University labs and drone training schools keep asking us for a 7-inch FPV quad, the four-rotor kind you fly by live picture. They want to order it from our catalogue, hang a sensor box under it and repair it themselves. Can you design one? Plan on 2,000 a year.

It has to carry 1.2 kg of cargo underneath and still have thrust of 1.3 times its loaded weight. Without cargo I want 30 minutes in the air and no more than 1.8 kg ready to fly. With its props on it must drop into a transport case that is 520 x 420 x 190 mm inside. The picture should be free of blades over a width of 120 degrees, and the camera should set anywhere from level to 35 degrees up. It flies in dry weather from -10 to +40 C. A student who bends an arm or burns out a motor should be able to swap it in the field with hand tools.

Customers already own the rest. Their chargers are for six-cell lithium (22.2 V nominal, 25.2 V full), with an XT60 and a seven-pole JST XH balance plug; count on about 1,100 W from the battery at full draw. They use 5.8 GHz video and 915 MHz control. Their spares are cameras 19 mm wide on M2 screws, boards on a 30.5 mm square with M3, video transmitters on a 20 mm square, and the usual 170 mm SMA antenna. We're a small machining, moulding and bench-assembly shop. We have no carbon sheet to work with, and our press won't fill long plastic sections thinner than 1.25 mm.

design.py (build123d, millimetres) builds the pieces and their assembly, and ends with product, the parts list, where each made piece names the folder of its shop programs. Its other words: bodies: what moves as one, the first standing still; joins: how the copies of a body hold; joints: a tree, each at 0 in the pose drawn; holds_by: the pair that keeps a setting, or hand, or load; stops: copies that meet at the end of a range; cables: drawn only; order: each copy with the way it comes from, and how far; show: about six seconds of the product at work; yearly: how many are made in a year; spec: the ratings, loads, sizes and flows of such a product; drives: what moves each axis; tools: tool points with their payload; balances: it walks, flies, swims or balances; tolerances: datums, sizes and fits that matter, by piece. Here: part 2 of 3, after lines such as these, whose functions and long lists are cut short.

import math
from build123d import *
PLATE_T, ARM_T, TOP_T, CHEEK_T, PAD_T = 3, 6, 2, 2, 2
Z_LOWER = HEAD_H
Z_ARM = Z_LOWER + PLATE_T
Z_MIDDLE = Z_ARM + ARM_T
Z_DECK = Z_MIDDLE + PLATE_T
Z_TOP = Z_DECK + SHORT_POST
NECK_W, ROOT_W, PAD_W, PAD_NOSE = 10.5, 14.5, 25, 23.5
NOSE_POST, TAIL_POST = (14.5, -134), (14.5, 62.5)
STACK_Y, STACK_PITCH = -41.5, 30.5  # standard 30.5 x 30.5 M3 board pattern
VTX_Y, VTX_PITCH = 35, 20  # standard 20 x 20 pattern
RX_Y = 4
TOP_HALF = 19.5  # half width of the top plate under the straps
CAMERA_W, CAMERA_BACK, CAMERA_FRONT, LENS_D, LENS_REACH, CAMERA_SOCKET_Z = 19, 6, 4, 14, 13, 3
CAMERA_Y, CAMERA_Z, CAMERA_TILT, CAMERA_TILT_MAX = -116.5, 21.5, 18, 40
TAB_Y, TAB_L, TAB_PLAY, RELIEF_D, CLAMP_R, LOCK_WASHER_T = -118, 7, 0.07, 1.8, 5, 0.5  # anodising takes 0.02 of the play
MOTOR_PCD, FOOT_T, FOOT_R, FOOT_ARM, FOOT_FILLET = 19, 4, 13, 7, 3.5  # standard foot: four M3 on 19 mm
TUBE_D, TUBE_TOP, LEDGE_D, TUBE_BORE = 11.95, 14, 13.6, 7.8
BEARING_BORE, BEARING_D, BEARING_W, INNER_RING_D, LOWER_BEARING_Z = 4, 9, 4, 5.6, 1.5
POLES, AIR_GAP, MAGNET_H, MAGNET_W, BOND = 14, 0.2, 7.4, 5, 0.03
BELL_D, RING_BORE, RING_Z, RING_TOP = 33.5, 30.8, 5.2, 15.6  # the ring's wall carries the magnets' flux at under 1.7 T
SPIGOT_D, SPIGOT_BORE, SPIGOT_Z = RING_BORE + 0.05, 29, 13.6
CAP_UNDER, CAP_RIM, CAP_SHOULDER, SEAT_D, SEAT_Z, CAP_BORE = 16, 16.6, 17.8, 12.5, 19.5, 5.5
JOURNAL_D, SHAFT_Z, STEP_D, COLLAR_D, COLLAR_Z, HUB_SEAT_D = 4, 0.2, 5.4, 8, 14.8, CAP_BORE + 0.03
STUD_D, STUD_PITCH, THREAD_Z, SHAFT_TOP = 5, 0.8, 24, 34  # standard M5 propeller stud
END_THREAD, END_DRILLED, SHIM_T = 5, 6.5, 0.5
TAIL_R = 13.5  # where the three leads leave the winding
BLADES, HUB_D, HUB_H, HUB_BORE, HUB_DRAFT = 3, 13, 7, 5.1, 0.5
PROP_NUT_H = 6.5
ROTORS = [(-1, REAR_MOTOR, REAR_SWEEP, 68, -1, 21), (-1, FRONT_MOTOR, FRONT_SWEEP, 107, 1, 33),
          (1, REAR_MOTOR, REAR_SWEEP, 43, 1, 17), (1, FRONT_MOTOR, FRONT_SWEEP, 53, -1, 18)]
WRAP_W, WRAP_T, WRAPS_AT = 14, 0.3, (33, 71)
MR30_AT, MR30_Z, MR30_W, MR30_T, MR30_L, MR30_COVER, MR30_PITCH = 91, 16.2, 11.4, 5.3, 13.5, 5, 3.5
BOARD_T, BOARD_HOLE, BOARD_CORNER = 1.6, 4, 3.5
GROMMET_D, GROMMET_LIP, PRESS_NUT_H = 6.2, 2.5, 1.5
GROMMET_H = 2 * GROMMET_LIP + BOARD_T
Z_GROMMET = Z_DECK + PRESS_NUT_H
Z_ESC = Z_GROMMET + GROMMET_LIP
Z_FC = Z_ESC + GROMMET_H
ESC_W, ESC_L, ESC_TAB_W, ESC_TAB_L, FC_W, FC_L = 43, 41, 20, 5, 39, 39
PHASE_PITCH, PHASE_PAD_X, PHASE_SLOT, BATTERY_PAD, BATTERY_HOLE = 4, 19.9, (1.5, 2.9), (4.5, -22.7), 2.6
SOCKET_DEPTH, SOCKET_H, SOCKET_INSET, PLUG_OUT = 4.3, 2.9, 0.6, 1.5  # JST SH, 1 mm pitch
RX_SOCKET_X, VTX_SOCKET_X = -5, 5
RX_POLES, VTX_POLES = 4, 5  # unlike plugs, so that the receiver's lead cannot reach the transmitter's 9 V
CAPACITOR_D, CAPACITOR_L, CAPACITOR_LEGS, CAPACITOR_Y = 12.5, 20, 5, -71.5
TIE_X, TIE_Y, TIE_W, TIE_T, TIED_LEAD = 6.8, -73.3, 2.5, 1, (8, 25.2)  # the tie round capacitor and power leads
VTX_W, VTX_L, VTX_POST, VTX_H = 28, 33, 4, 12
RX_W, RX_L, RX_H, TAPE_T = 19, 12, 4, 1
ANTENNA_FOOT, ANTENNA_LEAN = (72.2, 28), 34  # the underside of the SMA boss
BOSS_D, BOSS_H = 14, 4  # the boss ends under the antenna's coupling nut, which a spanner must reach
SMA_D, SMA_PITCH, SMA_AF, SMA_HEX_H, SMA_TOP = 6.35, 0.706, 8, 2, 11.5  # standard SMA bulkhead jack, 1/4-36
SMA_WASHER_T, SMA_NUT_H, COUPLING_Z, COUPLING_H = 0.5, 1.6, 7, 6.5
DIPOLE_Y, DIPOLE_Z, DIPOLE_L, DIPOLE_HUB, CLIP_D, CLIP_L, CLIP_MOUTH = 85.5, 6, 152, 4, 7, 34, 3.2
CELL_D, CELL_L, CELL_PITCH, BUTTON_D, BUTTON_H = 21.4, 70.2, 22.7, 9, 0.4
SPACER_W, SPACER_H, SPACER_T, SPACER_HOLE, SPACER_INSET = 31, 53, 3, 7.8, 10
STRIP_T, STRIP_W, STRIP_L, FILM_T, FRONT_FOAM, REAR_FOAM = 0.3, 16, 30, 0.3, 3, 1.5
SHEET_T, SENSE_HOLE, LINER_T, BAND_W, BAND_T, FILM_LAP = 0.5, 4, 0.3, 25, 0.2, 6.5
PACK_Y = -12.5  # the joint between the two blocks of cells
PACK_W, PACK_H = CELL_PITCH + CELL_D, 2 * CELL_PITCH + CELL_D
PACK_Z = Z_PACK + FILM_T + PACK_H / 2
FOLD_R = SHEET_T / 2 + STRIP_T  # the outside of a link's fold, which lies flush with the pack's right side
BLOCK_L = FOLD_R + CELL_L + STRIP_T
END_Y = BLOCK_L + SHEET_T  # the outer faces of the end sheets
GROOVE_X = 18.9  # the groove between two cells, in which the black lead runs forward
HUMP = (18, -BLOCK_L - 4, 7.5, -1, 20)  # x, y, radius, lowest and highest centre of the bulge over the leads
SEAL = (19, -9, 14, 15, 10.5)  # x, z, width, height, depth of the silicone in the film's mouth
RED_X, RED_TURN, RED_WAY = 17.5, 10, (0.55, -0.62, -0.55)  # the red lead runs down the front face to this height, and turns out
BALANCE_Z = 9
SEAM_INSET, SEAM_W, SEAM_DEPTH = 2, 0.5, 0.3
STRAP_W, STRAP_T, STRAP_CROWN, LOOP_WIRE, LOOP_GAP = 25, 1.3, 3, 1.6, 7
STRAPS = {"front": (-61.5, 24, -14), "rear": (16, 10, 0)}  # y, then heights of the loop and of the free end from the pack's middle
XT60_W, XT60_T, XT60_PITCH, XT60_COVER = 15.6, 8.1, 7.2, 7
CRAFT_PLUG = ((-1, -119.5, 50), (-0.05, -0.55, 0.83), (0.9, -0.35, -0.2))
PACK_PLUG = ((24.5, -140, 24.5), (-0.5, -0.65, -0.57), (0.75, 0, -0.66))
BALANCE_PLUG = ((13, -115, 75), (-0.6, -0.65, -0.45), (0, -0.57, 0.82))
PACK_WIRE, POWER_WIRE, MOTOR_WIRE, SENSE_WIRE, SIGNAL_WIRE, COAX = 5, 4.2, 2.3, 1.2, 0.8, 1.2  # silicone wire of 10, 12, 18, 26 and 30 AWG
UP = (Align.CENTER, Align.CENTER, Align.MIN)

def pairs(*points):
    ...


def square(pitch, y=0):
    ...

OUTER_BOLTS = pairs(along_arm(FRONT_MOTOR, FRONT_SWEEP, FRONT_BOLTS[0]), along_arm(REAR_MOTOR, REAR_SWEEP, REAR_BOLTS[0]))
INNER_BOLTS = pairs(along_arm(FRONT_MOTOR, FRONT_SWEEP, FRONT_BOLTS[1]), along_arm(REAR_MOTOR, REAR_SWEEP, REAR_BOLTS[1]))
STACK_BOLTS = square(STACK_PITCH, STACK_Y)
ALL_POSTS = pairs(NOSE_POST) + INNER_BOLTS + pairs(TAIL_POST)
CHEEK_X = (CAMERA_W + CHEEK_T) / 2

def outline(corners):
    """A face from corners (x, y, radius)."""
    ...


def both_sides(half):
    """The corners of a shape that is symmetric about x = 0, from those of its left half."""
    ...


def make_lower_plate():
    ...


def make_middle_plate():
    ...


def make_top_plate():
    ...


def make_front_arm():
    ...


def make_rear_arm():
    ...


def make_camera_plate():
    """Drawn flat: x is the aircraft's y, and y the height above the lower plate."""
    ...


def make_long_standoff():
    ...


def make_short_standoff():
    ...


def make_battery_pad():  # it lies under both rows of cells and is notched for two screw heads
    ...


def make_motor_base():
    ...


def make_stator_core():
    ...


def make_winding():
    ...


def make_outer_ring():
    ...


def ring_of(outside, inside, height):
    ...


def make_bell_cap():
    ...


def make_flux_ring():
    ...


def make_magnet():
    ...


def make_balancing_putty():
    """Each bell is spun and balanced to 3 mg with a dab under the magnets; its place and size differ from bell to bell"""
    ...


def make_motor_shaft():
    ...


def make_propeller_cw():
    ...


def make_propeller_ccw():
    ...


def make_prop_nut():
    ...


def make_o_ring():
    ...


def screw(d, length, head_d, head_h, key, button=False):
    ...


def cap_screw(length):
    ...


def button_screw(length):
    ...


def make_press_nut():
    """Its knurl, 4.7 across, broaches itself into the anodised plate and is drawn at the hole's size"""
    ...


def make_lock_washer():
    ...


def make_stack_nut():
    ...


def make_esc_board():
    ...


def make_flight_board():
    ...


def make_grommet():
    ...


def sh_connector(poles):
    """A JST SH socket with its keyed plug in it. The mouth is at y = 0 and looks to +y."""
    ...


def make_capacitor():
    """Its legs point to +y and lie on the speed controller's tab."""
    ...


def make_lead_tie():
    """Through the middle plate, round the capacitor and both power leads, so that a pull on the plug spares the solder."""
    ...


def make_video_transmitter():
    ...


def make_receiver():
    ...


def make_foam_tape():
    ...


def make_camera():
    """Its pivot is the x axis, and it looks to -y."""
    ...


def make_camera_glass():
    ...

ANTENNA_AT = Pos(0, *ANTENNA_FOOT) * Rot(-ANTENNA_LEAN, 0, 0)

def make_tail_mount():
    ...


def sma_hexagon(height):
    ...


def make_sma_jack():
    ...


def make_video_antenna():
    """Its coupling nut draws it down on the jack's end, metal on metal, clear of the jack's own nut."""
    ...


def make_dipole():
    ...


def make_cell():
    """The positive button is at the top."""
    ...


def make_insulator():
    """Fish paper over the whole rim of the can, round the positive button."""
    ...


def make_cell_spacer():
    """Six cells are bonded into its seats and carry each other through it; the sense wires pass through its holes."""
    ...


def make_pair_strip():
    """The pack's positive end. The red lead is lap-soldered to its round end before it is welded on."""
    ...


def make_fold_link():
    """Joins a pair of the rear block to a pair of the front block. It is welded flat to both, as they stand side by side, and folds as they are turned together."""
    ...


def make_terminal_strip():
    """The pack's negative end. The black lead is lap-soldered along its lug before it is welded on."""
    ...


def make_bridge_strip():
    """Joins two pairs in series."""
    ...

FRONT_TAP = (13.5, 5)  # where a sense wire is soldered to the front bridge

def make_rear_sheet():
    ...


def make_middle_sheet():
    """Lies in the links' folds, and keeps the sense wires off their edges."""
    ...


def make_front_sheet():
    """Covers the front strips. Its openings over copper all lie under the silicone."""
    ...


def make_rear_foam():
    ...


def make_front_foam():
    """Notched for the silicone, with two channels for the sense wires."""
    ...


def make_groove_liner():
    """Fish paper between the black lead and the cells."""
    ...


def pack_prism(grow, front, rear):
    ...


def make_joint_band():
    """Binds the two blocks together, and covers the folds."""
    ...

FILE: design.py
def hump(grow):
    x, y, r, low, high = HUMP
    side = outline([(0, low - 4 - grow, 0), (r + grow, low - 4 - grow, 3 + grow), (r + grow, high + r + grow, r - 0.5 + grow), (0, high + r + grow, 0)])
    return Pos(x, y, 0) * Solid.revolve(Plane.YZ * side, 360, Axis.Z)


def pack_body(grow):
    with BuildPart() as body:
        add(pack_prism(grow, -END_Y - FRONT_FOAM - grow, END_Y + REAR_FOAM + grow))
        fillet(body.faces().filter_by(Axis.Y).edges(), 1.2 + grow)
        add([pack_prism(grow + BAND_T, -BAND_W / 2 - grow, BAND_W / 2 + grow), hump(grow)])
    return body.part


def seal_plug():
    x, z, wide, high, deep = SEAL
    with BuildPart() as plug:
        with BuildSketch(Plane.XZ.offset(END_Y)):
            with Locations((x, z)):
                RectangleRounded(wide, high, 4.5)
        extrude(amount=deep)
        fillet(plug.faces().sort_by(Axis.Y)[0].edges(), 2.5)
    return plug.part


def red_lead_way():
    """Its end on the positive strip, and both ends of its bend."""
    y, way, radius = -END_Y - PACK_WIRE / 2, Vector(RED_WAY).normalized(), 3 * PACK_WIRE
    turn = Vector(RED_X, y, RED_TURN)
    return Vector(RED_X, y, CELL_PITCH), turn, turn + (way + Vector(0, 0, -1)) * radius * math.tan(math.acos(-way.Z) / 2)


def red_lead_room():
    start, turn, out = red_lead_way()
    with BuildPart() as room:
        with BuildLine() as way:
            Line(start, turn)
            TangentArc(turn, out, tangent=(0, 0, -1))
            Line(out, out + Vector(RED_WAY) * SEAL[4])
        with BuildSketch(Plane(start)):
            Circle(PACK_WIRE / 2 - 0.05)
        sweep(path=way.wire())
    return room.part


def make_lead_seal():
    """Silicone is poured over the leads' ends, and fills the bulge and the film's mouth. It takes their pull on its 400 mm2 of bond to the front sheet."""
    x, y, r, *_ = HUMP
    with BuildPart() as seal:
        add(hump(0))
        split(bisect_by=Plane.XZ.offset(END_Y))
        add(seal_plug())
        add(red_lead_room(), mode=Mode.SUBTRACT)
        with Locations((GROOVE_X, y, -CELL_PITCH / 2)):
            Cylinder(PACK_WIRE / 2, 2 * SEAL[4], rotation=(90, 0, 0), mode=Mode.SUBTRACT)
        with BuildSketch(Plane.XY.offset(BALANCE_Z)):  # the sense wires pass in front of the red lead
            with Locations((x, y)):
                Rectangle(2 * r + 1, 2 * r + 1)
                Circle(r - 2.4, mode=Mode.SUBTRACT)
                with Locations((r - 2.5, 0)):
                    Rectangle(r, 2.5 * r, align=(Align.MIN, Align.CENTER), mode=Mode.SUBTRACT)
        extrude(amount=4 * SENSE_WIRE, both=True, mode=Mode.SUBTRACT)
    return seal.part


def make_pack_film():
    """Two shrink sleeves, one along and one across, drawn as one skin about the pack's middle. The outer one laps over both ends."""
    with BuildPart() as film:
        add(pack_body(FILM_T))
        for plane in (Plane.XZ.offset(END_Y + FRONT_FOAM + FILM_T), Plane.XZ.offset(-END_Y - REAR_FOAM - FILM_T)):
            with BuildSketch(plane):
                for inset, r, mode in ((1.3, CELL_D / 2 - 1.3, Mode.ADD), (FILM_LAP, 8, Mode.SUBTRACT)):
                    RectangleRounded(PACK_W - 2 * inset, PACK_H - 2 * inset, r, mode=mode)
            extrude(amount=FILM_T - 0.05, both=True)
        add([pack_body(0), seal_plug(), red_lead_room()], mode=Mode.SUBTRACT)
        with Locations(Pos(0, -PACK_Y, -PACK_Z) * BALANCE_ROOT.location):
            Box(8 * SENSE_WIRE, 3, 7, mode=Mode.SUBTRACT)  # mouth for the sense wires
    return film.part


def loop_place(which):
    """Where a strap's steel loop lies on the right side of the pack, from the pack's middle."""
    _, height, _ = STRAPS[which]
    r, corner = CELL_D / 2 + FILM_T + STRAP_T + 1.9, CELL_PITCH
    turn = math.asin(max(height - corner, 0) / r)
    return Location((-CELL_PITCH / 2 - r * math.cos(turn), height), -math.degrees(turn))


def strap(which):
    end = STRAPS[which][2]
    w, top, r = PACK_W / 2 + FILM_T, PACK_H / 2 + FILM_T, CELL_D / 2 + FILM_T
    under, t = Z_TOP - PACK_Z, STRAP_T
    free_end = lambda less: outline(both_sides([(w + 2 * t - less, end, 0), (w + 2 * t - less, top + 1.8 * t - less, r + t - less), (0, top + 2 * t + STRAP_CROWN - less, 60)]))
    with BuildPart() as band:
        with BuildSketch(Plane.XZ):
            add(free_end(0))  # laid back over the top
            with Locations(loop_place(which)):
                with Locations((0, LOOP_GAP / 2)):
                    Rectangle(20, 100, align=(Align.CENTER, Align.MAX), mode=Mode.SUBTRACT)
                with Locations((0.2, LOOP_GAP / 2), (0.2, -LOOP_GAP / 2)):
                    Circle(2.3)  # the folds round the loop
                with Locations((1.2, -LOOP_GAP / 2 - 4)):
                    RectangleRounded(3.4, 12, 1)  # the sewn end
            add(outline(both_sides([(TOP_HALF + t, under - t, t + 0.2), (w + t, under + 12, 10), (w + t, top + t, r + t)])))
            add(outline(both_sides([(TOP_HALF + 0.05, under, 0), (w, under + 12, 10), (w, top, r)])), mode=Mode.SUBTRACT)
            with Locations(loop_place(which)):
                with Locations((0, LOOP_GAP / 2), (0, -LOOP_GAP / 2)):
                    Circle(LOOP_WIRE / 2 + 0.05, mode=Mode.SUBTRACT)
        extrude(amount=STRAP_W / 2, both=True)
        with BuildSketch(Plane.YZ.offset(w + t)):  # the free end is rounded
            with Locations((0, end + 5)):
                Rectangle(STRAP_W + 2, 12)
            with Locations((0, end + 15)):
                RectangleRounded(STRAP_W, 30, 11, mode=Mode.SUBTRACT)
        extrude(amount=2 * t, mode=Mode.SUBTRACT)
        with BuildSketch(*(Plane.XZ.offset(side * (STRAP_W / 2 - SEAM_INSET)) for side in (-1, 1))):  # a stitched seam along each edge
            add(free_end(-SEAM_DEPTH))
            add(free_end(SEAM_DEPTH), mode=Mode.SUBTRACT)
            with Locations(loop_place(which) * Pos(0, LOOP_GAP / 2 + 3)):
                Rectangle(20, 100, align=(Align.CENTER, Align.MAX), mode=Mode.SUBTRACT)
        extrude(amount=SEAM_W / 2, both=True, mode=Mode.SUBTRACT)
    return band.part


def make_strap_loop():
    with BuildPart() as loop:
        with BuildSketch(Plane.YZ, mode=Mode.PRIVATE) as way:
            RectangleRounded(STRAP_W + 5, LOOP_GAP, 2.2)
        path = way.sketch.wire()
        with BuildSketch(Plane(path @ 0, z_dir=path % 0)):
            Circle(LOOP_WIRE / 2)
        sweep(path=path)
    return loop.part


def xt60_section(grow=0.0):
    """Standard XT60 outline: two corners of the negative side are cut off as its key."""
    x, y = XT60_W / 2 + grow, XT60_T / 2 + grow
    return outline([(-x, -y, 0.5), (x - 2.6, -y, 0.5), (x, 2.6 - y, 0.5), (x, y - 2.6, 0.5), (x - 2.6, y, 0.5), (-x, y, 0.5)])


def make_xt60_cover():
    with BuildPart() as cover:
        extrude(xt60_section(), amount=XT60_COVER)
        chamfer(cover.edges().group_by(Axis.Z)[0], 0.4)
    return cover.part


def make_xt60_socket():
    with BuildPart() as socket:
        extrude(xt60_section(), amount=8)
        extrude(xt60_section(-0.9), amount=15.5)
        with Locations((0, 0, 8)):
            with GridLocations(XT60_PITCH, 0, 2, 1):
                Cylinder(1.8, 8, align=UP, mode=Mode.SUBTRACT)
            with GridLocations(0, XT60_T - 1.8, 1, 2):
                Box(1.6, 1.6, 8, align=UP, mode=Mode.SUBTRACT)
    return socket.part


def make_xt60_plug():
    with BuildPart() as plug:
        extrude(xt60_section(), amount=16)
        extrude(Pos(0, 0, 8) * xt60_section(-0.8), amount=8, mode=Mode.SUBTRACT)
    return plug.part


def make_xt60_pin():
    with BuildPart() as pin:
        Cylinder(1.75, 7, align=UP)
        fillet(pin.edges().group_by(Axis.Z)[-1], 1)
        with Locations((0, 0, 2)):
            Box(0.4, 4, 5, align=UP, mode=Mode.SUBTRACT)
    return pin.part


def make_balance_plug():
    with BuildPart() as plug:  # JST XH, seven poles at 2.5 mm
        Box(18.2, 4.2, 7.5, align=UP)
        Box(19.8, 5, 1, align=UP)
        with Locations((0, 2.1, 4.5)):
            with GridLocations(2.5, 0, 7, 1):
                Box(1.1, 1.4, 3, mode=Mode.SUBTRACT)
    return plug.part


def plug_plane(plug):
    at, way, across = (Vector(v) for v in plug)
    way = way.normalized()
    return Plane(at, across - way * across.dot(way), way)


BALANCE_ROOT = Plane((HUMP[0] + 3.5, PACK_Y + HUMP[1] - 6.2, PACK_Z + BALANCE_Z), (0, 0, 1), (0.35, -1, 0))


def make_balance_lead():
    """Seven wires in a braided sleeve, round at the pack and flat at the plug."""
    end = plug_plane(BALANCE_PLUG)
    bend = Plane((BALANCE_ROOT.origin + end.origin) / 2 + Vector(6, -1, 1), (end.x_dir + BALANCE_ROOT.x_dir), (end.z_dir + BALANCE_ROOT.z_dir))
    with BuildPart() as lead:
        for plane, wide, thick in ((BALANCE_ROOT.offset(1.5), 12, 9), (bend, 16, 10), (end, 17.5, 4)):
            with BuildSketch(plane):
                Ellipse(wide / 2, thick / 2)
        loft()
    return lead.part


def make_mr30_pair():
    """Plug and socket, mated, along +x."""
    with BuildPart() as pair:
        with BuildSketch(Plane.YZ):
            RectangleRounded(MR30_W, MR30_T, 1.6)
        extrude(amount=MR30_L)
        with BuildSketch(Plane.YZ.offset(MR30_L * 0.35)):  # the seam
            Rectangle(2 * MR30_W, 2 * MR30_T)
            RectangleRounded(MR30_W - 0.6, MR30_T - 0.6, 1.3, mode=Mode.SUBTRACT)
        extrude(amount=0.3, mode=Mode.SUBTRACT)
    return pair.part


def make_mr30_cover():
    with BuildPart() as cover:
        with BuildSketch(Plane.YZ):
            RectangleRounded(MR30_W - 0.4, MR30_T - 0.3, 1.6)
        extrude(amount=MR30_COVER)
    return cover.part


def make_tape_wrap():
    x, top = NECK_W / 2, ARM_T + MOTOR_WIRE + 0.1
    with BuildPart() as wrap:
        with BuildSketch(Plane.YZ):
            for t, mode in ((WRAP_T, Mode.ADD), (0, Mode.SUBTRACT)):
                add(outline(both_sides([(x + t, -t, t), (x + t, ARM_T + t / 2, t), (1.5 * MOTOR_WIRE + 0.4 + t / 2, top + t, t)])), mode=mode)
        extrude(amount=WRAP_W / 2, both=True)
    return wrap.part


# ================================================================ Places

MOTORS = [Pos(side * x, y, Z_MIDDLE) * Rot(0, 0, sweep if side > 0 else 180 - sweep) for side, (x, y), sweep, *_ in ROTORS]  # +x points outward
BELLS = [Pos(side * x, y, Z_MIDDLE) * Rot(0, 0, blade) for side, (x, y), _, blade, *_ in ROTORS]
MOTOR_PLUGS = [m * Pos(-MR30_AT, 0, MR30_Z - Z_MIDDLE) * Rot(0, 0, 180) * Rot(0, -row[5], 0) for m, row in zip(MOTORS, ROTORS)]  # +x points to the stack
BEARINGS_Z = (LOWER_BEARING_Z, TUBE_TOP - BEARING_W)
FLIP = Rot(180, 0, 0)
CAMERA_AT = Pos(0, CAMERA_Y, CAMERA_Z) * Rot(-CAMERA_TILT, 0, 0)
PACK_AT = Pos(0, PACK_Y, PACK_Z)
AFT, FORWARD = Rot(-90, 0, 0), Rot(90, 0, 0)  # turn a piece's z aft or forward
# Rows from the bottom up; 1 where the positive ends look forward. The current zigzags from the rear of the bottom row to the front of the top one.
ROWS = [(-CELL_PITCH, 1), (0, -1), (CELL_PITCH, 1)]
CELLS = [PACK_AT * Pos(x, block * (FOLD_R + CELL_L / 2) + way * CELL_L / 2, z) * (FORWARD if way > 0 else AFT) for block in (1, -1) for z, way in ROWS for x in (-CELL_PITCH / 2, CELL_PITCH / 2)]
LINKS = [PACK_AT * (Pos(0, -FOLD_R, z) * AFT if z < 0 else Pos(0, FOLD_R, z) * FORWARD) for z, _ in ROWS]
SPACERS = [PACK_AT * Pos(0, y + SPACER_T / 2, 0) * FORWARD for y in (BLOCK_L - SPACER_INSET, SPACER_INSET, -SPACER_INSET, SPACER_INSET - BLOCK_L)]
CAMERA_SCREWS = [CAMERA_AT * Pos(side * (CAMERA_W / 2 + CHEEK_T), 0, z) * Rot(0, side * 90, 0) for side in (-1, 1) for z in (0, -CLAMP_R)]
ESC_SOCKET = Pos(0, STACK_Y + ESC_L / 2 - SOCKET_INSET, Z_ESC) * Rot(0, 180, 0)
LINK_SOCKET = Pos(0, STACK_Y + FC_L / 2 - SOCKET_INSET, Z_FC) * Rot(0, 180, 0)
RX_SOCKET, VTX_SOCKET = (Pos(x, STACK_Y + FC_L / 2 - SOCKET_INSET, Z_FC + BOARD_T) for x in (RX_SOCKET_X, VTX_SOCKET_X))
CAMERA_SOCKET = Pos(0, STACK_Y - FC_L / 2 + SOCKET_INSET, Z_FC + BOARD_T) * Rot(0, 0, 180)


def at(points, z):
    return [Pos(x, y, z) for x, y in points]


if __name__ == "__main__":
    front_arm, rear_arm, camera_plate, long_post, short_post = make_front_arm(), make_rear_arm(), make_camera_plate(), make_long_standoff(), make_short_standoff()
    base, core, winding, cap, ring, magnet, shaft = make_motor_base(), make_stator_core(), make_winding(), make_bell_cap(), make_flux_ring(), make_magnet(), make_motor_shaft()
    outer_ring, inner_ring, shim, o_ring = make_outer_ring(), ring_of(INNER_RING_D, BEARING_BORE, BEARING_W), ring_of(6, 4.1, SHIM_T), make_o_ring()
    prop_cw, prop_ccw, prop_nut = make_propeller_cw(), make_propeller_ccw(), make_prop_nut()
    m3x6, m3x10, m3x22, m3x8, m3x14, m3x16 = button_screw(6), button_screw(10), button_screw(22), cap_screw(8), cap_screw(14), cap_screw(16)
    shaft_screw, camera_screw = screw(2, 4, 6.4, 1.2, 1.5), screw(2, 6, 3.8, 2, 1.5)
    press_nut, stack_nut, grommet, link = make_press_nut(), make_stack_nut(), make_grommet(), sh_connector(8)
    cell, insulator, spacer, loop, lock_washer = make_cell(), make_insulator(), make_cell_spacer(), make_strap_loop(), make_lock_washer()
    fold_link, bridge_strip, putty = make_fold_link(), make_bridge_strip(), make_balancing_putty()
    xt60_cover, xt60_pin, mr30, mr30_cover, wrap = make_xt60_cover(), make_xt60_pin(), make_mr30_pair(), make_mr30_cover(), make_tape_wrap()
    craft_plug, pack_plug = plug_plane(CRAFT_PLUG).location, plug_plane(PACK_PLUG).location
    assembly = Compound(children=[
        Pos(0, 0, Z_LOWER) * make_lower_plate(),  # Lower plate-1
        Pos(0, 0, Z_MIDDLE) * make_middle_plate(),  # Middle plate-1
        Pos(0, 0, Z_TOP) * make_top_plate(),  # Top plate-1
        MOTORS[1] * FLIP * front_arm,  # Front arm-1
        MOTORS[3] * Pos(0, 0, -ARM_T) * front_arm,  # Front arm-2
        MOTORS[0] * FLIP * rear_arm,  # Rear arm-1
        MOTORS[2] * Pos(0, 0, -ARM_T) * rear_arm,  # Rear arm-2
        *[Pos(x - CHEEK_T / 2, 0, Z_ARM) * Plane.YZ.location * camera_plate for x in (-CHEEK_X, CHEEK_X)],  # Camera plate
        *[p * long_post for p in at(pairs(NOSE_POST), Z_ARM)],  # Long standoff
        *[p * short_post for p in at(INNER_BOLTS + pairs(TAIL_POST), Z_DECK)],  # Short standoff
        *[p * press_nut for p in at(OUTER_BOLTS + STACK_BOLTS, Z_DECK)],  # Press nut
        *[p * FLIP * m3x14 for p in at(OUTER_BOLTS, Z_LOWER)],  # Outer arm screw
        *[p * FLIP * m3x16 for p in at(INNER_BOLTS, Z_LOWER)],  # Inner arm screw
        *[p * FLIP * m3x8 for p in at(pairs(NOSE_POST), Z_LOWER) + at(pairs(TAIL_POST), Z_MIDDLE)],  # Standoff screw
        *[p * m3x6 for p in at(ALL_POSTS, Z_TOP + TOP_T)],  # Top screw
        *[m * base for m in MOTORS],  # Motor base
        *[m * core for m in MOTORS],  # Stator core
        *[m * winding for m in MOTORS],  # Winding
        *[m * Pos(0, 0, z) * outer_ring for m in MOTORS for z in BEARINGS_Z],  # Bearing outer ring
        *[m * Pos(0, 0, z) * inner_ring for m in MOTORS for z in BEARINGS_Z],  # Bearing inner ring
        *[b * shaft for b in BELLS],  # Motor shaft
        *[b * cap for b in BELLS],  # Bell cap
        *[b * ring for b in BELLS],  # Flux ring
        *[b * Rot(0, 0, k * 360 / POLES) * magnet for b in BELLS for k in range(POLES)],  # Magnet
        *[b * putty for b in BELLS],  # Balancing putty
        *[b * Pos(0, 0, LOWER_BEARING_Z - SHIM_T) * shim for b in BELLS],  # Shaft washer
        *[b * Pos(0, 0, (SHAFT_Z + LOWER_BEARING_Z - SHIM_T) / 2) * o_ring for b in BELLS],  # Shaft O-ring
        *[b * Pos(0, 0, SHAFT_Z) * FLIP * shaft_screw for b in BELLS],  # Shaft screw
        *[m * Rot(0, 0, 45 + 90 * k) * Pos(MOTOR_PCD / 2, 0, -ARM_T) * FLIP * m3x10 for m in MOTORS for k in range(4)],  # Motor screw
        *[b * Pos(0, 0, SEAT_Z) * prop_cw for b, row in zip(BELLS, ROTORS) if row[4] < 0],  # Propeller CW
        *[b * Pos(0, 0, SEAT_Z) * prop_ccw for b, row in zip(BELLS, ROTORS) if row[4] > 0],  # Propeller CCW
        *[b * Pos(0, 0, SEAT_Z + HUB_H) * prop_nut for b in BELLS],  # Propeller nut
        *[p * Pos(MR30_COVER, 0, 0) * mr30 for p in MOTOR_PLUGS],  # Motor plug pair
        *[p * Pos(x, 0, 0) * mr30_cover for p in MOTOR_PLUGS for x in (0, MR30_COVER + MR30_L)],  # Motor plug cover
        *[m * Pos(-s, 0, -ARM_T) * wrap for m in MOTORS for s in WRAPS_AT],  # Tape wrap
        *[p * FLIP * m3x22 for p in at(STACK_BOLTS, Z_MIDDLE)],  # Stack screw
        *[p * grommet for k in range(2) for p in at(STACK_BOLTS, Z_GROMMET + k * GROMMET_H)],  # Grommet
        *[p * stack_nut for p in at(STACK_BOLTS, Z_GROMMET + 2 * GROMMET_H)],  # Stack nut
        Pos(0, STACK_Y, Z_ESC) * make_esc_board(),  # Speed controller board-1
        Pos(0, STACK_Y, Z_FC) * make_flight_board(),  # Flight controller board-1
        Pos(0, CAPACITOR_Y, Z_DECK + CAPACITOR_D / 2) * make_capacitor(),  # Capacitor-1
        Pos(0, TIE_Y, 0) * make_lead_tie(),  # Lead tie-1
        *[p * link for p in (ESC_SOCKET, LINK_SOCKET)],  # Link connector
        RX_SOCKET * sh_connector(RX_POLES),  # Radio connector-1
        VTX_SOCKET * sh_connector(VTX_POLES),  # Video connector-1
        CAMERA_SOCKET * sh_connector(3),  # Camera connector-1
        Pos(0, VTX_Y, Z_DECK) * make_video_transmitter(),  # Video transmitter-1
        *[p * FLIP * m3x6 for p in at(square(VTX_PITCH, VTX_Y), Z_MIDDLE)],  # Transmitter screw
        Pos(0, RX_Y, Z_DECK) * make_foam_tape(),  # Foam tape-1
        Pos(0, RX_Y, Z_DECK + TAPE_T) * make_receiver(),  # Receiver-1

        CAMERA_AT * make_camera(),  # Camera-1
        CAMERA_AT * make_camera_glass(),  # Camera glass-1
        *[p * lock_washer for p in CAMERA_SCREWS],  # Spring washer
        *[p * Pos(0, 0, LOCK_WASHER_T) * camera_screw for p in CAMERA_SCREWS],  # Camera screw
        make_tail_mount(),  # Tail mount-1
        ANTENNA_AT * make_sma_jack(),  # SMA jack-1
        ANTENNA_AT * Pos(0, 0, BOSS_H) * ring_of(10.2, 6.5, SMA_WASHER_T),  # SMA washer-1
        ANTENNA_AT * Pos(0, 0, BOSS_H + SMA_WASHER_T) * sma_hexagon(SMA_NUT_H),  # SMA nut-1
        ANTENNA_AT * make_video_antenna(),  # Video antenna-1
        Pos(0, DIPOLE_Y, DIPOLE_Z) * make_dipole(),  # Control antenna-1
        Pos(0, PACK_Y, Z_TOP + TOP_T) * make_battery_pad(),  # Battery pad-1
        *[p * cell for p in CELLS],  # Cell
        *[p * Pos(0, 0, CELL_L - BUTTON_H) * insulator for p in CELLS],  # Cell insulator
        *[p * spacer for p in SPACERS],  # Cell spacer
        *[p * fold_link for p in LINKS],  # Fold link
        PACK_AT * Pos(0, STRIP_T - BLOCK_L, CELL_PITCH) * FORWARD * make_pair_strip(),  # Pair strip-1
        PACK_AT * Pos(0, BLOCK_L, -CELL_PITCH) * FORWARD * make_terminal_strip(),  # Terminal strip-1
        *[PACK_AT * Pos(0, y, z) * FORWARD * bridge_strip for y, z in ((BLOCK_L, CELL_PITCH / 2), (STRIP_T - BLOCK_L, -CELL_PITCH / 2))],  # Bridge strip
        PACK_AT * Pos(0, END_Y, 0) * FORWARD * make_rear_sheet(),  # Rear sheet-1
        PACK_AT * Pos(0, SHEET_T / 2, 0) * FORWARD * make_middle_sheet(),  # Middle sheet-1
        PACK_AT * Pos(0, -BLOCK_L, 0) * FORWARD * make_front_sheet(),  # Front sheet-1
        PACK_AT * Pos(0, END_Y + REAR_FOAM, 0) * FORWARD * make_rear_foam(),  # Rear end pad-1
        PACK_AT * Pos(0, -END_Y, 0) * FORWARD * make_front_foam(),  # Front end pad-1
        PACK_AT * make_groove_liner(),  # Groove liner-1
        PACK_AT * make_joint_band(),  # Joint band-1
        PACK_AT * make_lead_seal(),  # Lead seal-1
        PACK_AT * make_pack_film(),  # Pack film-1
        Pos(0, STRAPS["front"][0], PACK_Z) * strap("front"),  # Front strap-1
        Pos(0, STRAPS["rear"][0], PACK_Z) * strap("rear"),  # Rear strap-1
        Pos(0, STRAPS["front"][0], PACK_Z) * FORWARD * loop_place("front") * AFT * loop,  # Front strap loop-1
        Pos(0, STRAPS["rear"][0], PACK_Z) * FORWARD * loop_place("rear") * AFT * loop,  # Rear strap loop-1
        pack_plug * xt60_cover,  # Pack socket cover-1
        pack_plug * Pos(0, 0, XT60_COVER) * make_xt60_socket(),  # Pack socket-1
        craft_plug * xt60_cover,  # Power plug cover-1
        craft_plug * Pos(0, 0, XT60_COVER) * make_xt60_plug(),  # Power plug-1
        *[craft_plug * Pos(x, 0, XT60_COVER + 8) * xt60_pin for x in (-XT60_PITCH / 2, XT60_PITCH / 2)],  # Power plug pin
        make_balance_lead(),  # Balance lead-1
        plug_plane(BALANCE_PLUG).location * make_balance_plug(),  # Balance plug-1
    ])


# ================================================================ Wiring
# Pack rail: 12 cells 6S2P, 22.2 V (25.2 V full), about 60 milliohms. Welded copper, 10 AWG leads, XT60 (60 A), 12 AWG leads, tabs of the speed controller.
#   The firmware holds the sum of all motors to the pack's 50 A, which gives 10 N a rotor. Until it acts, the pack's own sag (to 18.7 V) holds the sum to 107 A.
#   A flight pack has no fuse and no cut-off board, either of which would drop the aircraft: the flight controller measures volts and amperes and warns the pilot,
#   and the charger watches each level through the balance lead. A 26 V suppressor on the speed controller clips the spikes of braking.
# Motors 1 to 4: one three-phase bridge each on the speed controller (60 A), three leads through an MR30 pair (15 A steady, 30 A in bursts).
#   A pin carries the winding's current for two thirds of the time. Winding and pin (rms): 8 and 6 A in the hover, 14 and 11 A with the payload,
#   20 and 16 A in a climb at the 50 A limit, 37 and 30 A for the moment in which one motor alone has full throttle on a full pack.
#   The motor's own peak of 42 A and 25 N needs a stiff 24 V on the bench.
#   No encoders and no brakes: the bridges read the back voltage and brake electrically.
# Link lead, eight wires: pack rail, ground, four throttle signals, current signal, telemetry.
# 5 V, 3 A (0.5 A drawn), from the flight controller, whose converters bear 36 V: camera (three wires), receiver (four wires), and the 3.3 V rail of processor, gyro, barometer and memory.
# 9 V, 2.5 A (0.8 A drawn), from the flight controller: video transmitter (five wires: the video signal has a ground of its own). Coaxial leads run on to both antennas.
BLACK, RED, YELLOW, WHITE = "black rubber", "#c8321e rubber", "#e0c020 rubber", "white rubber"
ABOVE, BELOW, AHEAD, ASTERN = (0, 0, 1), (0, 0, -1), (0, -1, 0), (0, 1, 0)


def spot(place, point, way, body="frame"):
    """A cable's point and heading, given in the coordinates of a placed piece."""
    origin = (place * Pos(*point)).position
    return [body, [round(v, 2) for v in origin], [round(v, 3) for v in ((place * Pos(*point) * Pos(*way)).position - origin).normalized()]]


def free(point, way):
    return spot(Pos(), point, way)


def cable(d, finish, *through):
    return {"d": d, "finish": finish, "through": list(through)}


def motor_cables(n):
    side, motor, *_ = ROTORS[n]
    fore, lying = math.copysign(1, motor[1]), MOTOR_WIRE / 2 + 0.05
    for k in (-1, 0, 1):
        across = k * side * fore  # k = 1 is the wire that lies nearest the end of the body
        yield cable(MOTOR_WIRE, BLACK, *(spot(MOTORS[n], (-s, across * MOTOR_WIRE, lying), (-1, 0, 0)) for s in (TAIL_R, WRAPS_AT[0], WRAPS_AT[1] + WRAP_W / 2)),
                    spot(MOTOR_PLUGS[n], (0, -across * MR30_PITCH, 0), (1, 0, 0)))
        start = spot(MOTOR_PLUGS[n], (2 * MR30_COVER + MR30_L, -across * MR30_PITCH, 0), (1, 0, 0))
        pad = (side * (PHASE_PAD_X + 0.3), STACK_Y + fore * (1.5 - k) * PHASE_PITCH, Z_ESC + BOARD_T + MOTOR_WIRE / 2)
        if fore < 0:
            x, y, z = start[1]
            arch = [free((x - side * (11 - 0.6 * k), y + 15.6 + 1.2 * k, z + 2.8 + 1.9 * k), (side * 0.1, 1, 0.15)), free(pad, (-side * 0.35, 1, -1))]
        else:
            arch = [free((side * (26 - 1.6 * k), -3, 27 + 1.2 * k), (-side * 0.35, -1, 0)), free((side * 23.5, pad[1] + 9, pad[2] + 2.5 + 0.8 * k), (-side * 0.15, -1, -0.25)),
                    free(pad, (-side * 0.6, -1, -0.25))]
        yield cable(MOTOR_WIRE, BLACK, start, *arch)


def power_cables():
    craft, pack = plug_plane(CRAFT_PLUG).location, plug_plane(PACK_PLUG).location
    for side, finish in ((-1, RED), (1, BLACK)):
        yield cable(POWER_WIRE, finish, free((side * (BATTERY_PAD[0] + 1.3), STACK_Y + BATTERY_PAD[1], Z_ESC + BOARD_T + POWER_WIRE / 2), (side * 0.35, -1, 0.2)),
                    free((side * TIED_LEAD[0], TIE_Y, TIED_LEAD[1]), (0, -1, 0.15)), free((side * 5.5, -100.5, 37), (-side * 0.12, -0.78, 0.62)), spot(craft, (side * XT60_PITCH / 2, 0, 0), (0, 0, 1)))
    yield cable(PACK_WIRE, RED, *(spot(PACK_AT, point, way) for point, way in zip(red_lead_way(), (BELOW, BELOW, RED_WAY))),
                free((36.5, -112, 58), (0.15, -0.85, -0.5)), free((32, -129.5, 39.5), (-0.45, -0.5, -0.72)), spot(pack, (-XT60_PITCH / 2, 0, 0), (0, 0, 1)))
    yield cable(PACK_WIRE, BLACK, *(spot(PACK_AT, (GROOVE_X, y, -CELL_PITCH / 2), AHEAD) for y in (BLOCK_L - STRIP_T, 0, -END_Y - SEAL[4])),
                free((29.5, -114, 54), (0.45, -0.72, -0.55)), free((33.5, -130, 33), (-0.15, -0.62, -0.75)), spot(pack, (XT60_PITCH / 2, 0, 0), (0, 0, 1)))


def balance_cables():
    """One sense wire from each of the pack's seven levels: forward between the cells, through the sheets' holes, and along the front pad's channels."""
    low, high, edge, rear, across = -CELL_PITCH / 2, CELL_PITCH / 2, STRIP_W / 2, BLOCK_L - STRIP_T, -END_Y - FRONT_FOAM / 2
    taps = [((0, rear, edge - CELL_PITCH), (0.7, low - 0.6)), ((0, -FOLD_R, edge - CELL_PITCH), (-0.7, low + 0.6)), ((FRONT_TAP[0], -BLOCK_L, FRONT_TAP[1]), None),
            ((-2.5, -FOLD_R, edge), (0, high - 1.3)), ((-SPACER_HOLE / 2, rear, high), (0, high)), ((2.5, -FOLD_R, CELL_PITCH - edge), (0, high + 1.3)), ((FRONT_TAP[0], -BLOCK_L, 17.5), None)]
    x, y, r, *_ = HUMP
    for k, (tap, run) in enumerate(taps):
        rise = (SENSE_WIRE + 0.05) * (k - 3)
        level, points = BALANCE_Z + rise, [spot(PACK_AT, tap, AHEAD)]
        if run:
            slope = (level - run[1]) / 10
            points += [spot(PACK_AT, (run[0], along, run[1]), AHEAD) for along in (tap[1] - SPACER_INSET + SPACER_T / 2, -BLOCK_L + 1.5)]
            points += [spot(PACK_AT, (run[0] + 3.5, across, run[1] + 3 * slope), (1, 0, slope)), spot(PACK_AT, (10, across, level - slope), (1, -0.3, slope))]
        yield cable(SENSE_WIRE, RED if k == 6 else BLACK, *points, spot(PACK_AT, (x - 0.7 * r, y - 0.45 * r, level), (0.55, -0.85, 0)),
                    spot(PACK_AT, (x - 0.5, y - 0.82 * r, level), (1, -0.2, 0)), spot(BALANCE_ROOT.location, (rise, 0, 1.5), (0, 0, 1)))


def signal_cables():
    mouth = lambda socket, x: spot(socket, (x, PLUG_OUT, SOCKET_H / 2), (0, 1, 0))
    for k, finish in enumerate((RED, BLACK, YELLOW, WHITE, WHITE, WHITE, WHITE, YELLOW)):
        yield cable(SIGNAL_WIRE, finish, mouth(ESC_SOCKET, k - 3.5), free((3.5 - k, STACK_Y + ESC_L / 2 + 4.4, (Z_ESC + Z_FC - SOCKET_H) / 2), (0, 0, 1)),
                    spot(LINK_SOCKET, (k - 3.5, PLUG_OUT, SOCKET_H / 2), (0, -1, 0)))
    for k, finish in enumerate((RED, BLACK, YELLOW, BLACK, WHITE)):
        x = k - (VTX_POLES - 1) / 2
        yield cable(SIGNAL_WIRE, finish, mouth(VTX_SOCKET, x), free((VTX_SOCKET_X + x, 0, 27), (0, 1, -0.25)),
                    free((VTX_SOCKET_X + x, VTX_Y - VTX_L / 2 - PLUG_OUT, Z_DECK + VTX_POST + 2.5), (0, 1, 0)))
    for k, finish in enumerate((RED, BLACK, YELLOW, WHITE)):
        x = k - (RX_POLES - 1) / 2
        yield cable(SIGNAL_WIRE, finish, mouth(RX_SOCKET, x), free((-9 + x, -9, 28), (-0.6, 1, -0.2)), free((-17.5, RX_Y - 4 + x, 22.5), (0, 0.7, -0.7)),
                    free((-RX_W / 2 - PLUG_OUT, RX_Y + x, Z_DECK + TAPE_T + RX_H / 2), (1, 0, 0)))
    for k, finish in enumerate((RED, BLACK, YELLOW)):
        yield cable(SIGNAL_WIRE, finish, mouth(CAMERA_SOCKET, k - 1), free((1 - k, TIE_Y, 29.6), (0, -1, 0)), free((1 - k, -89, 29), (0, -1, -0.2)), free((1 - k, -99, 21), (0, -0.7, -0.7)),
                    spot(CAMERA_AT, (1 - k, CAMERA_BACK + PLUG_OUT, CAMERA_SOCKET_Z), (0, -1, 0), "camera"))
    yield cable(COAX, BLACK, free((0, VTX_Y + VTX_L / 2 + 2.5, Z_DECK + VTX_POST + 2.5), (0, 1, 0)), free((0, 63, 20.5), (0, 1, 0)), spot(ANTENNA_AT, (0, 0, -4), (0, 0, 1)))
    yield cable(COAX, BLACK, free((RX_W / 2 + PLUG_OUT, RX_Y, Z_DECK + TAPE_T + RX_H / 2), (1, 0, 0)), free((16, 12, 18), (0, 1, 0)), free((16, 48, 18), (0, 1, 0)),
                free((6, 62, 17.5), (-0.5, 1, 0)), free((0, 76, 10), (0, 0.7, -0.7)), free((0, DIPOLE_Y - DIPOLE_HUB / 2, DIPOLE_Z), (0, 1, 0)))


# ================================================================ Product


def names(piece, first, last=None):
    return [f"{piece}-{k}" for k in range(first, (last or first) + 1)]


def thread(male, d, pitch, start, end):
    return {"male": male, "d": d, "pitch": pitch, "from": list(start), "to": list(end)}


def made(folder, material, finish, **more):
    return {"folder": folder, "material": material, "finish": finish, **more}


def unit(name, material, finish, grams, **more):
    return {"bought": name, "material": material, "finish": finish, "grams": grams, **more}


def put(copies, way=None, travel=30, **more):
    return {"put": [copies] if isinstance(copies, str) else copies, **({"from": list(way), "travel": travel} if way else {}), **more}


PROPS = ["Propeller CW-1", "Propeller CCW-1", "Propeller CCW-2", "Propeller CW-2"]
ARMS = ["Rear arm-1", "Front arm-1", "Rear arm-2", "Front arm-2"]
ANTENNA_WAY = [0, round(math.sin(math.radians(ANTENNA_LEAN)), 4), round(math.cos(math.radians(ANTENNA_LEAN)), 4)]
BLACK_STEEL, BLACK_ALU = "blackened steel", "black anodised"
STATOR, CAMERA = "wound stator 2807, 12 slots, 1300 KV, 25.2 V 42 A", "FPV camera 19 mm, 1200 TVL, 2.1 mm lens, 5 V 1 W"
MR30, BALANCE = "MR30 three-pole connector pair with covers, 30 A", "6S balance lead with JST XH plug"
XT60_F, XT60_M = "XT60H socket with cover, 60 A", "XT60H plug with cover, 60 A"
FRONT_STRAP, REAR_STRAP = "hook-and-loop battery strap 25 x 330 with steel loop", "hook-and-loop battery strap 25 x 300 with steel loop"


def magnets(n):
    return names("Magnet", POLES * (n - 1) + 1, POLES * n)


def rotor_body(n):
    return [f"{piece}-{n}" for piece in ("Motor shaft", "Bell cap", "Flux ring", "Shaft washer", "Shaft O-ring", "Shaft screw", "Propeller nut", "Balancing putty")] + \
        names("Bearing inner ring", 2 * n - 1, 2 * n) + magnets(n) + [PROPS[n - 1]]


def motor_joins(n):
    return [[f"Stator core-{n}", f"Motor base-{n}", "glue"], [f"Motor shaft-{n}", f"Bell cap-{n}", "press"],
            [f"Bell cap-{n}", f"Flux ring-{n}", "press"], [f"Balancing putty-{n}", f"Flux ring-{n}", "glue"],
            *([ring, f"Motor base-{n}", "press"] for ring in names("Bearing outer ring", 2 * n - 1, 2 * n)),
            *([ring, f"Motor shaft-{n}", "press"] for ring in names("Bearing inner ring", 2 * n - 1, 2 * n)),  # a light fit, size on size; the shaft screw takes the thrust
            *([m, f"Flux ring-{n}", "glue"] for m in magnets(n)),
            *([wrap, ARMS[n - 1], "glue"] for wrap in names("Tape wrap", 2 * n - 1, 2 * n))]


def motor_steps(n):
    """The shaft goes into the upper bearing while the lower seat is empty, so that a tube can back the inner ring. The lower bearing follows
    under a punch that bears on both its rings, with the base held by its foot and the stud on the anvil: no force passes through the balls."""
    bearing = lambda k: [f"Bearing outer ring-{k}", f"Bearing inner ring-{k}"]
    return [{"group": f"bell {n}", "steps": [put(f"Bell cap-{n}"), put(f"Motor shaft-{n}", BELOW), put(f"Flux ring-{n}", BELOW),
                                             put(magnets(n), BELOW),  # all fourteen at once, from a loading mandrel
                                             put(f"Balancing putty-{n}", BELOW)]},
            {"group": f"motor {n}", "steps": [put(f"Motor base-{n}"), put(bearing(2 * n), ABOVE), put([f"Stator core-{n}", f"Winding-{n}"], ABOVE), put(f"@bell {n}", ABOVE),
                                              put(bearing(2 * n - 1), BELOW), put(f"Shaft washer-{n}", BELOW), put(f"Shaft O-ring-{n}", BELOW), put(f"Shaft screw-{n}", BELOW)]},
            put(f"@motor {n}", ABOVE), put(names("Motor screw", 4 * n - 3, 4 * n), BELOW)]


# Each strip, and the cells that it is welded to
WELDS = {"Terminal strip-1": (1, 2), "Bridge strip-1": (3, 4, 5, 6), **{f"Fold link-{k + 1}": (2 * k + 1, 2 * k + 2, 2 * k + 7, 2 * k + 8) for k in range(3)},
         "Bridge strip-2": (7, 8, 9, 10), "Pair strip-1": (11, 12)}
POWER_PLUG = ["Power plug-1", "Power plug cover-1", *names("Power plug pin", 1, 2)]
insulators = lambda *numbers: [f"Cell insulator-{k}" for k in numbers]

product = {
    "name": "7-inch FPV quadcopter",
    "yearly": 2000,
    "pieces": {
        "Lower plate": made("lower_plate", "aluminium 6061-T6", BLACK_ALU),
        "Middle plate": made("middle_plate", "aluminium 6061-T6", BLACK_ALU),
        "Top plate": made("top_plate", "aluminium 6061-T6", BLACK_ALU),
        "Front arm": made("front_arm", "aluminium 7075-T6", BLACK_ALU),
        "Rear arm": made("rear_arm", "aluminium 7075-T6", BLACK_ALU),
        "Camera plate": made("camera_plate", "aluminium 6061-T6", BLACK_ALU),
        "Long standoff": made("long_standoff", "aluminium 6061-T6", BLACK_ALU),
        "Short standoff": made("short_standoff", "aluminium 6061-T6", BLACK_ALU),
        "Motor base": made("motor_base", "aluminium 7075-T6", BLACK_ALU),
        "Bell cap": made("bell_cap", "aluminium 7075-T6", BLACK_ALU),
        "Flux ring": made("flux_ring", "mild steel S235", BLACK_STEEL),
        "Motor shaft": made("motor_shaft", "stainless steel 420", "stainless steel"),
        "Propeller CW": made("propeller_cw", "PC", "#8c8578 plastic"),
        "Propeller CCW": made("propeller_ccw", "PC", "#8c8578 plastic"),
        "Tail mount": made("tail_mount", "TPU", "black plastic"),
        "Speed controller board": made("speed_controller", "FR4", "black"),
        "Flight controller board": made("flight_controller", "FR4", "black"),
        "Battery pad": made("battery_pad", "rubber", "black rubber"),
        "Pair strip": made("pair_strip", "copper", "copper"),
        "Fold link": made("fold_link", "copper", "copper"),
        "Terminal strip": made("terminal_strip", "copper", "copper"),
        "Bridge strip": made("bridge_strip", "copper", "copper"),
        "Cell insulator": made("cell_insulator", "card", "#4f7f6a card"),
        "Rear sheet": made("rear_sheet", "card", "#4f7f6a card"),
        "Middle sheet": made("middle_sheet", "card", "#4f7f6a card"),
        "Front sheet": made("front_sheet", "card", "#4f7f6a card"),
        "Cell spacer": made("cell_spacer", "ABS V0", "black plastic"),
        "Front end pad": made("front_end_pad", "foam", "black foam"),
        "Rear end pad": made("rear_end_pad", "foam", "black foam"),
        "Press nut": unit("knurled broaching nut M3 for aluminium", "steel", "zinc steel", 0.25, threads=[thread(False, 3, 0.5, (0, 0, -PRESS_NUT_H), (0, 0, PRESS_NUT_H))]),
        # The screws of frame and motors are set with medium thread lock, which is not drawn
        "Outer arm screw": {"bought": "ISO4762 M3x14", "finish": BLACK_STEEL},
        "Inner arm screw": {"bought": "ISO4762 M3x16", "finish": BLACK_STEEL},
        "Standoff screw": {"bought": "ISO4762 M3x8", "finish": BLACK_STEEL},
        "Top screw": {"bought": "ISO7380 M3x6", "finish": BLACK_STEEL},
        "Transmitter screw": {"bought": "ISO7380 M3x6", "finish": BLACK_STEEL},
        "Motor screw": {"bought": "ISO7380 M3x10", "finish": BLACK_STEEL},
        "Stack screw": {"bought": "ISO7380 M3x22", "finish": BLACK_STEEL},
        "Camera screw": {"bought": "ISO4762 M2x6", "finish": BLACK_STEEL},
        "Spring washer": unit("spring lock washer M2, DIN 127 B", "spring steel", BLACK_STEEL, 0.04),
        "Stack nut": {"bought": "ISO10511 M3"},
        "Bearing outer ring": {"bought": "BEARING 684"},
        "Bearing inner ring": {"bought": "BEARING 684"},
        "Shaft O-ring": {"bought": "ORING 4x1"},
        "Shaft washer": unit("shim washer 4 x 6 x 0.5", "brass", "brass", 0.07),
        "Shaft screw": unit("wafer-head socket screw M2 x 4 with thread lock", "steel", BLACK_STEEL, 0.35, threads=[thread(True, 2, 0.4, (0, 0, 0), (0, 0, -4))]),
        "Propeller nut": unit("flanged nylon-insert lock nut M5", "steel", BLACK_STEEL, 1.8, threads=[thread(False, STUD_D, STUD_PITCH, (0, 0, 0), (0, 0, PROP_NUT_H))]),
        "Stator core": unit(STATOR, "electrical steel", "#3d4a40 paint", 13),
        "Winding": unit(STATOR, "copper", "copper", 9),
        "Magnet": unit("arc magnet N52H 5 x 7.4 x 1.2", "neodymium", "nickel", 0.33),
        "Balancing putty": unit("two-part balancing epoxy putty", "epoxy resin", "#2f5fb0 plastic", 0.004),
        "Motor plug pair": unit(MR30, "nylon and brass", "#e8b21c plastic", 1.8),
        "Motor plug cover": unit(MR30, "nylon", "#5c5c60 plastic", 0.2),
        "Tape wrap": unit("cloth harness tape 14 mm", "fabric", "black fabric", 0.15, flexible=True),
        "Grommet": unit("silicone board grommet M3", "silicone", "black rubber", 0.15),
        "Capacitor": unit("low-ESR electrolytic capacitor 1000 uF 35 V", "aluminium", "black plastic", 3.6),
        "Lead tie": unit("cable tie 2.5 x 100, nylon, 80 N", "nylon", "black plastic", 0.25, flexible=True),
        "Link connector": unit("JST SH 8-pole socket with plug", "nylon", "#e9e2cf plastic", 0.2),
        "Radio connector": unit("JST SH 4-pole socket with plug", "nylon", "#e9e2cf plastic", 0.1),
        "Video connector": unit("JST SH 5-pole socket with plug", "nylon", "#e9e2cf plastic", 0.12),
        "Camera connector": unit("JST SH 3-pole socket with plug", "nylon", "#e9e2cf plastic", 0.1),
        "Video transmitter": unit("video transmitter 5.8 GHz 1.6 W with heat sink, 9 V", "aluminium", BLACK_ALU, 14,
                                  threads=[thread(False, 3, 0.5, (x, y, 0), (x, y, 5)) for x, y in square(VTX_PITCH)]),
        "Receiver": unit("ELRS receiver 915 MHz in shrink sleeve, 5 V 0.5 W", "FR4", "black plastic", 1.5),
        "Foam tape": unit("double-sided foam tape 1 mm", "foam", "black foam", 0.05),
        "Camera": unit(CAMERA, "ABS", "black plastic", 5.4,
                       threads=[thread(False, 2, 0.4, (s * CAMERA_W / 2, 0, z), (s * (CAMERA_W / 2 - 4), 0, z)) for s in (-1, 1) for z in (0, -CLAMP_R)]),
        "Camera glass": unit(CAMERA, "glass", "#10141c plastic", 0.5),
        "SMA jack": unit("SMA bulkhead jack on an MMCX lead", "brass", "gold", 2.5, threads=[thread(True, SMA_D, SMA_PITCH, (0, 0, SMA_HEX_H), (0, 0, SMA_TOP))]),
        "SMA washer": unit("toothed lock washer 6.5 x 10.2 x 0.5 for SMA", "phosphor bronze", BLACK_STEEL, 0.2),
        "SMA nut": unit("SMA bulkhead nut 1/4-36", "brass", BLACK_STEEL, 0.3, threads=[thread(False, SMA_D, SMA_PITCH, (0, 0, 0), (0, 0, SMA_NUT_H))]),
        "Video antenna": unit("5.8 GHz circular antenna 170 mm with SMA plug", "PC", "black plastic", 11, threads=[thread(False, SMA_D, SMA_PITCH, (0, 0, COUPLING_Z), (0, 0, SMA_TOP))]),
        "Control antenna": unit("915 MHz T dipole antenna", "PVC", "black plastic", 3),
        "Cell": unit("lithium-ion cell 21700, 3.7 V 4200 mAh", "steel", "#7d8a96 plastic", 70),
        "Groove liner": unit("self-adhesive fish paper tape 0.3 mm", "card", "#4f7f6a card", 0.7, flexible=True),
        "Joint band": unit("glass-cloth insulating tape 25 x 0.2", "fabric", "white fabric", 1.3, flexible=True),
        "Lead seal": unit("neutral-cure silicone adhesive sealant", "silicone", "#77756f rubber", 4.5),
        "Pack film": unit("PVC heat-shrink film 0.3 mm", "PVC", "#0c0c0e plastic", 14, flexible=True),
        "Front strap": unit(FRONT_STRAP, "fabric", "black fabric", 7, flexible=True),
        "Front strap loop": unit(FRONT_STRAP, "steel", "nickel", 1.4),
        "Rear strap": unit(REAR_STRAP, "fabric", "black fabric", 6.5, flexible=True),
        "Rear strap loop": unit(REAR_STRAP, "steel", "nickel", 1.4),
        "Pack socket": unit(XT60_F, "nylon and brass", "#e8b21c plastic", 3.4),
        "Pack socket cover": unit(XT60_F, "nylon", "#5c5c60 plastic", 0.6),
        "Power plug": unit(XT60_M, "nylon", "#26262a plastic", 1.4),
        "Power plug pin": unit(XT60_M, "brass", "gold", 0.5),
        "Power plug cover": unit(XT60_M, "nylon", "#4a4a4e plastic", 0.6),
        "Balance lead": unit(BALANCE, "PET", "#2a2a2c fabric", 2.5),
        "Balance plug": unit(BALANCE, "nylon", "white plastic", 0.6),
    },
    "bodies": {"frame": ["Lower plate-1"], **{f"rotor {n}": rotor_body(n) for n in range(1, 5)}, "camera": ["Camera-1", "Camera glass-1", *names("Camera screw", 1, 4), *names("Spring washer", 1, 4)]},
    "joins": [
        *(join for n in range(1, 5) for join in motor_joins(n)),
        *([nut, "Middle plate-1", "press"] for nut in names("Press nut", 1, 8)),
        *([part, "Speed controller board-1", "solder"] for part in ("Capacitor-1", "Link connector-1")),
        *([part, "Flight controller board-1", "solder"] for part in ("Link connector-2", "Radio connector-1", "Video connector-1", "Camera connector-1")),
        ["Foam tape-1", "Middle plate-1", "glue"], ["Receiver-1", "Foam tape-1", "glue"], ["Battery pad-1", "Top plate-1", "glue"],
        ["Control antenna-1", "Tail mount-1", "snap"], ["Camera glass-1", "Camera-1", "glue"],
        *([strip, f"Cell-{k}", "weld"] for strip, cells in WELDS.items() for k in cells),
        *([f"Cell insulator-{k}", f"Cell-{k}", "glue"] for k in range(1, 13)),
        *([f"Cell spacer-{n}", cell, "glue"] for n, first in enumerate((1, 1, 7, 7), 1) for cell in names("Cell", first, first + 5)),
        ["Lead tie-1", "Middle plate-1", "tie"],
        ["Rear sheet-1", "Bridge strip-1", "glue"], ["Middle sheet-1", "Fold link-2", "glue"], ["Front sheet-1", "Bridge strip-2", "glue"], ["Front sheet-1", "Pair strip-1", "glue"],
        ["Rear end pad-1", "Rear sheet-1", "glue"], ["Front end pad-1", "Front sheet-1", "glue"], ["Lead seal-1", "Front sheet-1", "glue"],
        *(["Groove liner-1", f"Cell-{k}", "glue"] for k in (2, 4, 8, 10)), *(["Joint band-1", f"Cell-{k}", "glue"] for k in (1, 2, 5, 6, 7, 8, 11, 12)),
        *([band, held, "tie"] for band in ("Front strap-1", "Rear strap-1") for held in ("Pack film-1", "Top plate-1")),  # closed by hook and loop
    ],
    # Only its press fit keeps the steel ring on the aluminium cap, also in frost: bore and spigot are finish-turned to close bands
    "tolerances": {piece: {"features": [{"at": [d / 2, 0, (SPIGOT_Z + RING_TOP) / 2], "size": band}]}
                   for piece, d, band in (("Flux ring", RING_BORE, "JS7"), ("Bell cap", SPIGOT_D, "js7"))},
    "joints": [
        *({"name": f"rotor {n}", "type": "hinge", "on": "frame", "moves": f"rotor {n}", "at": [side * x, y, Z_MIDDLE + SEAT_Z / 2], "axis": [0, 0, hand]}
          for n, (side, (x, y), _, _, hand, _) in enumerate(ROTORS, 1)),
        {"name": "camera tilt", "type": "hinge", "on": "frame", "moves": "camera", "at": [0, CAMERA_Y, CAMERA_Z], "axis": [-1, 0, 0],
         "range": [-CAMERA_TILT, CAMERA_TILT_MAX - CAMERA_TILT], "holds_by": ["Camera plate-1", "Camera-1"]},
    ],
    "stops": [{"joint": "camera tilt", "at": end, "between": ["Camera screw-2", "Camera plate-1"]} for end in (-CAMERA_TILT, CAMERA_TILT_MAX - CAMERA_TILT)],
    # 1300 KV gives 0.00735 N m an ampere: 20 A steady, 42 A peak; 21,500 rpm at full throttle
    "drives": [{"joint": f"rotor {n}", "by": [f"Stator core-{n}", f"Flux ring-{n}"], "rated": 0.15, "peak": 0.31, "speed": 129000} for n in range(1, 5)],
    # Cargo lies against the lower plate, under the pack's middle, in the user's straps: one through the plate's side slots, one round the body behind the rear arms
    "tools": [{"on": "Lower plate-1", "at": [0, PACK_Y, Z_LOWER], "payload_kg": 1.2}],
    "balances": True,
    "cables": [*(c for n in range(4) for c in motor_cables(n)), *power_cables(), *balance_cables(), *signal_cables()],
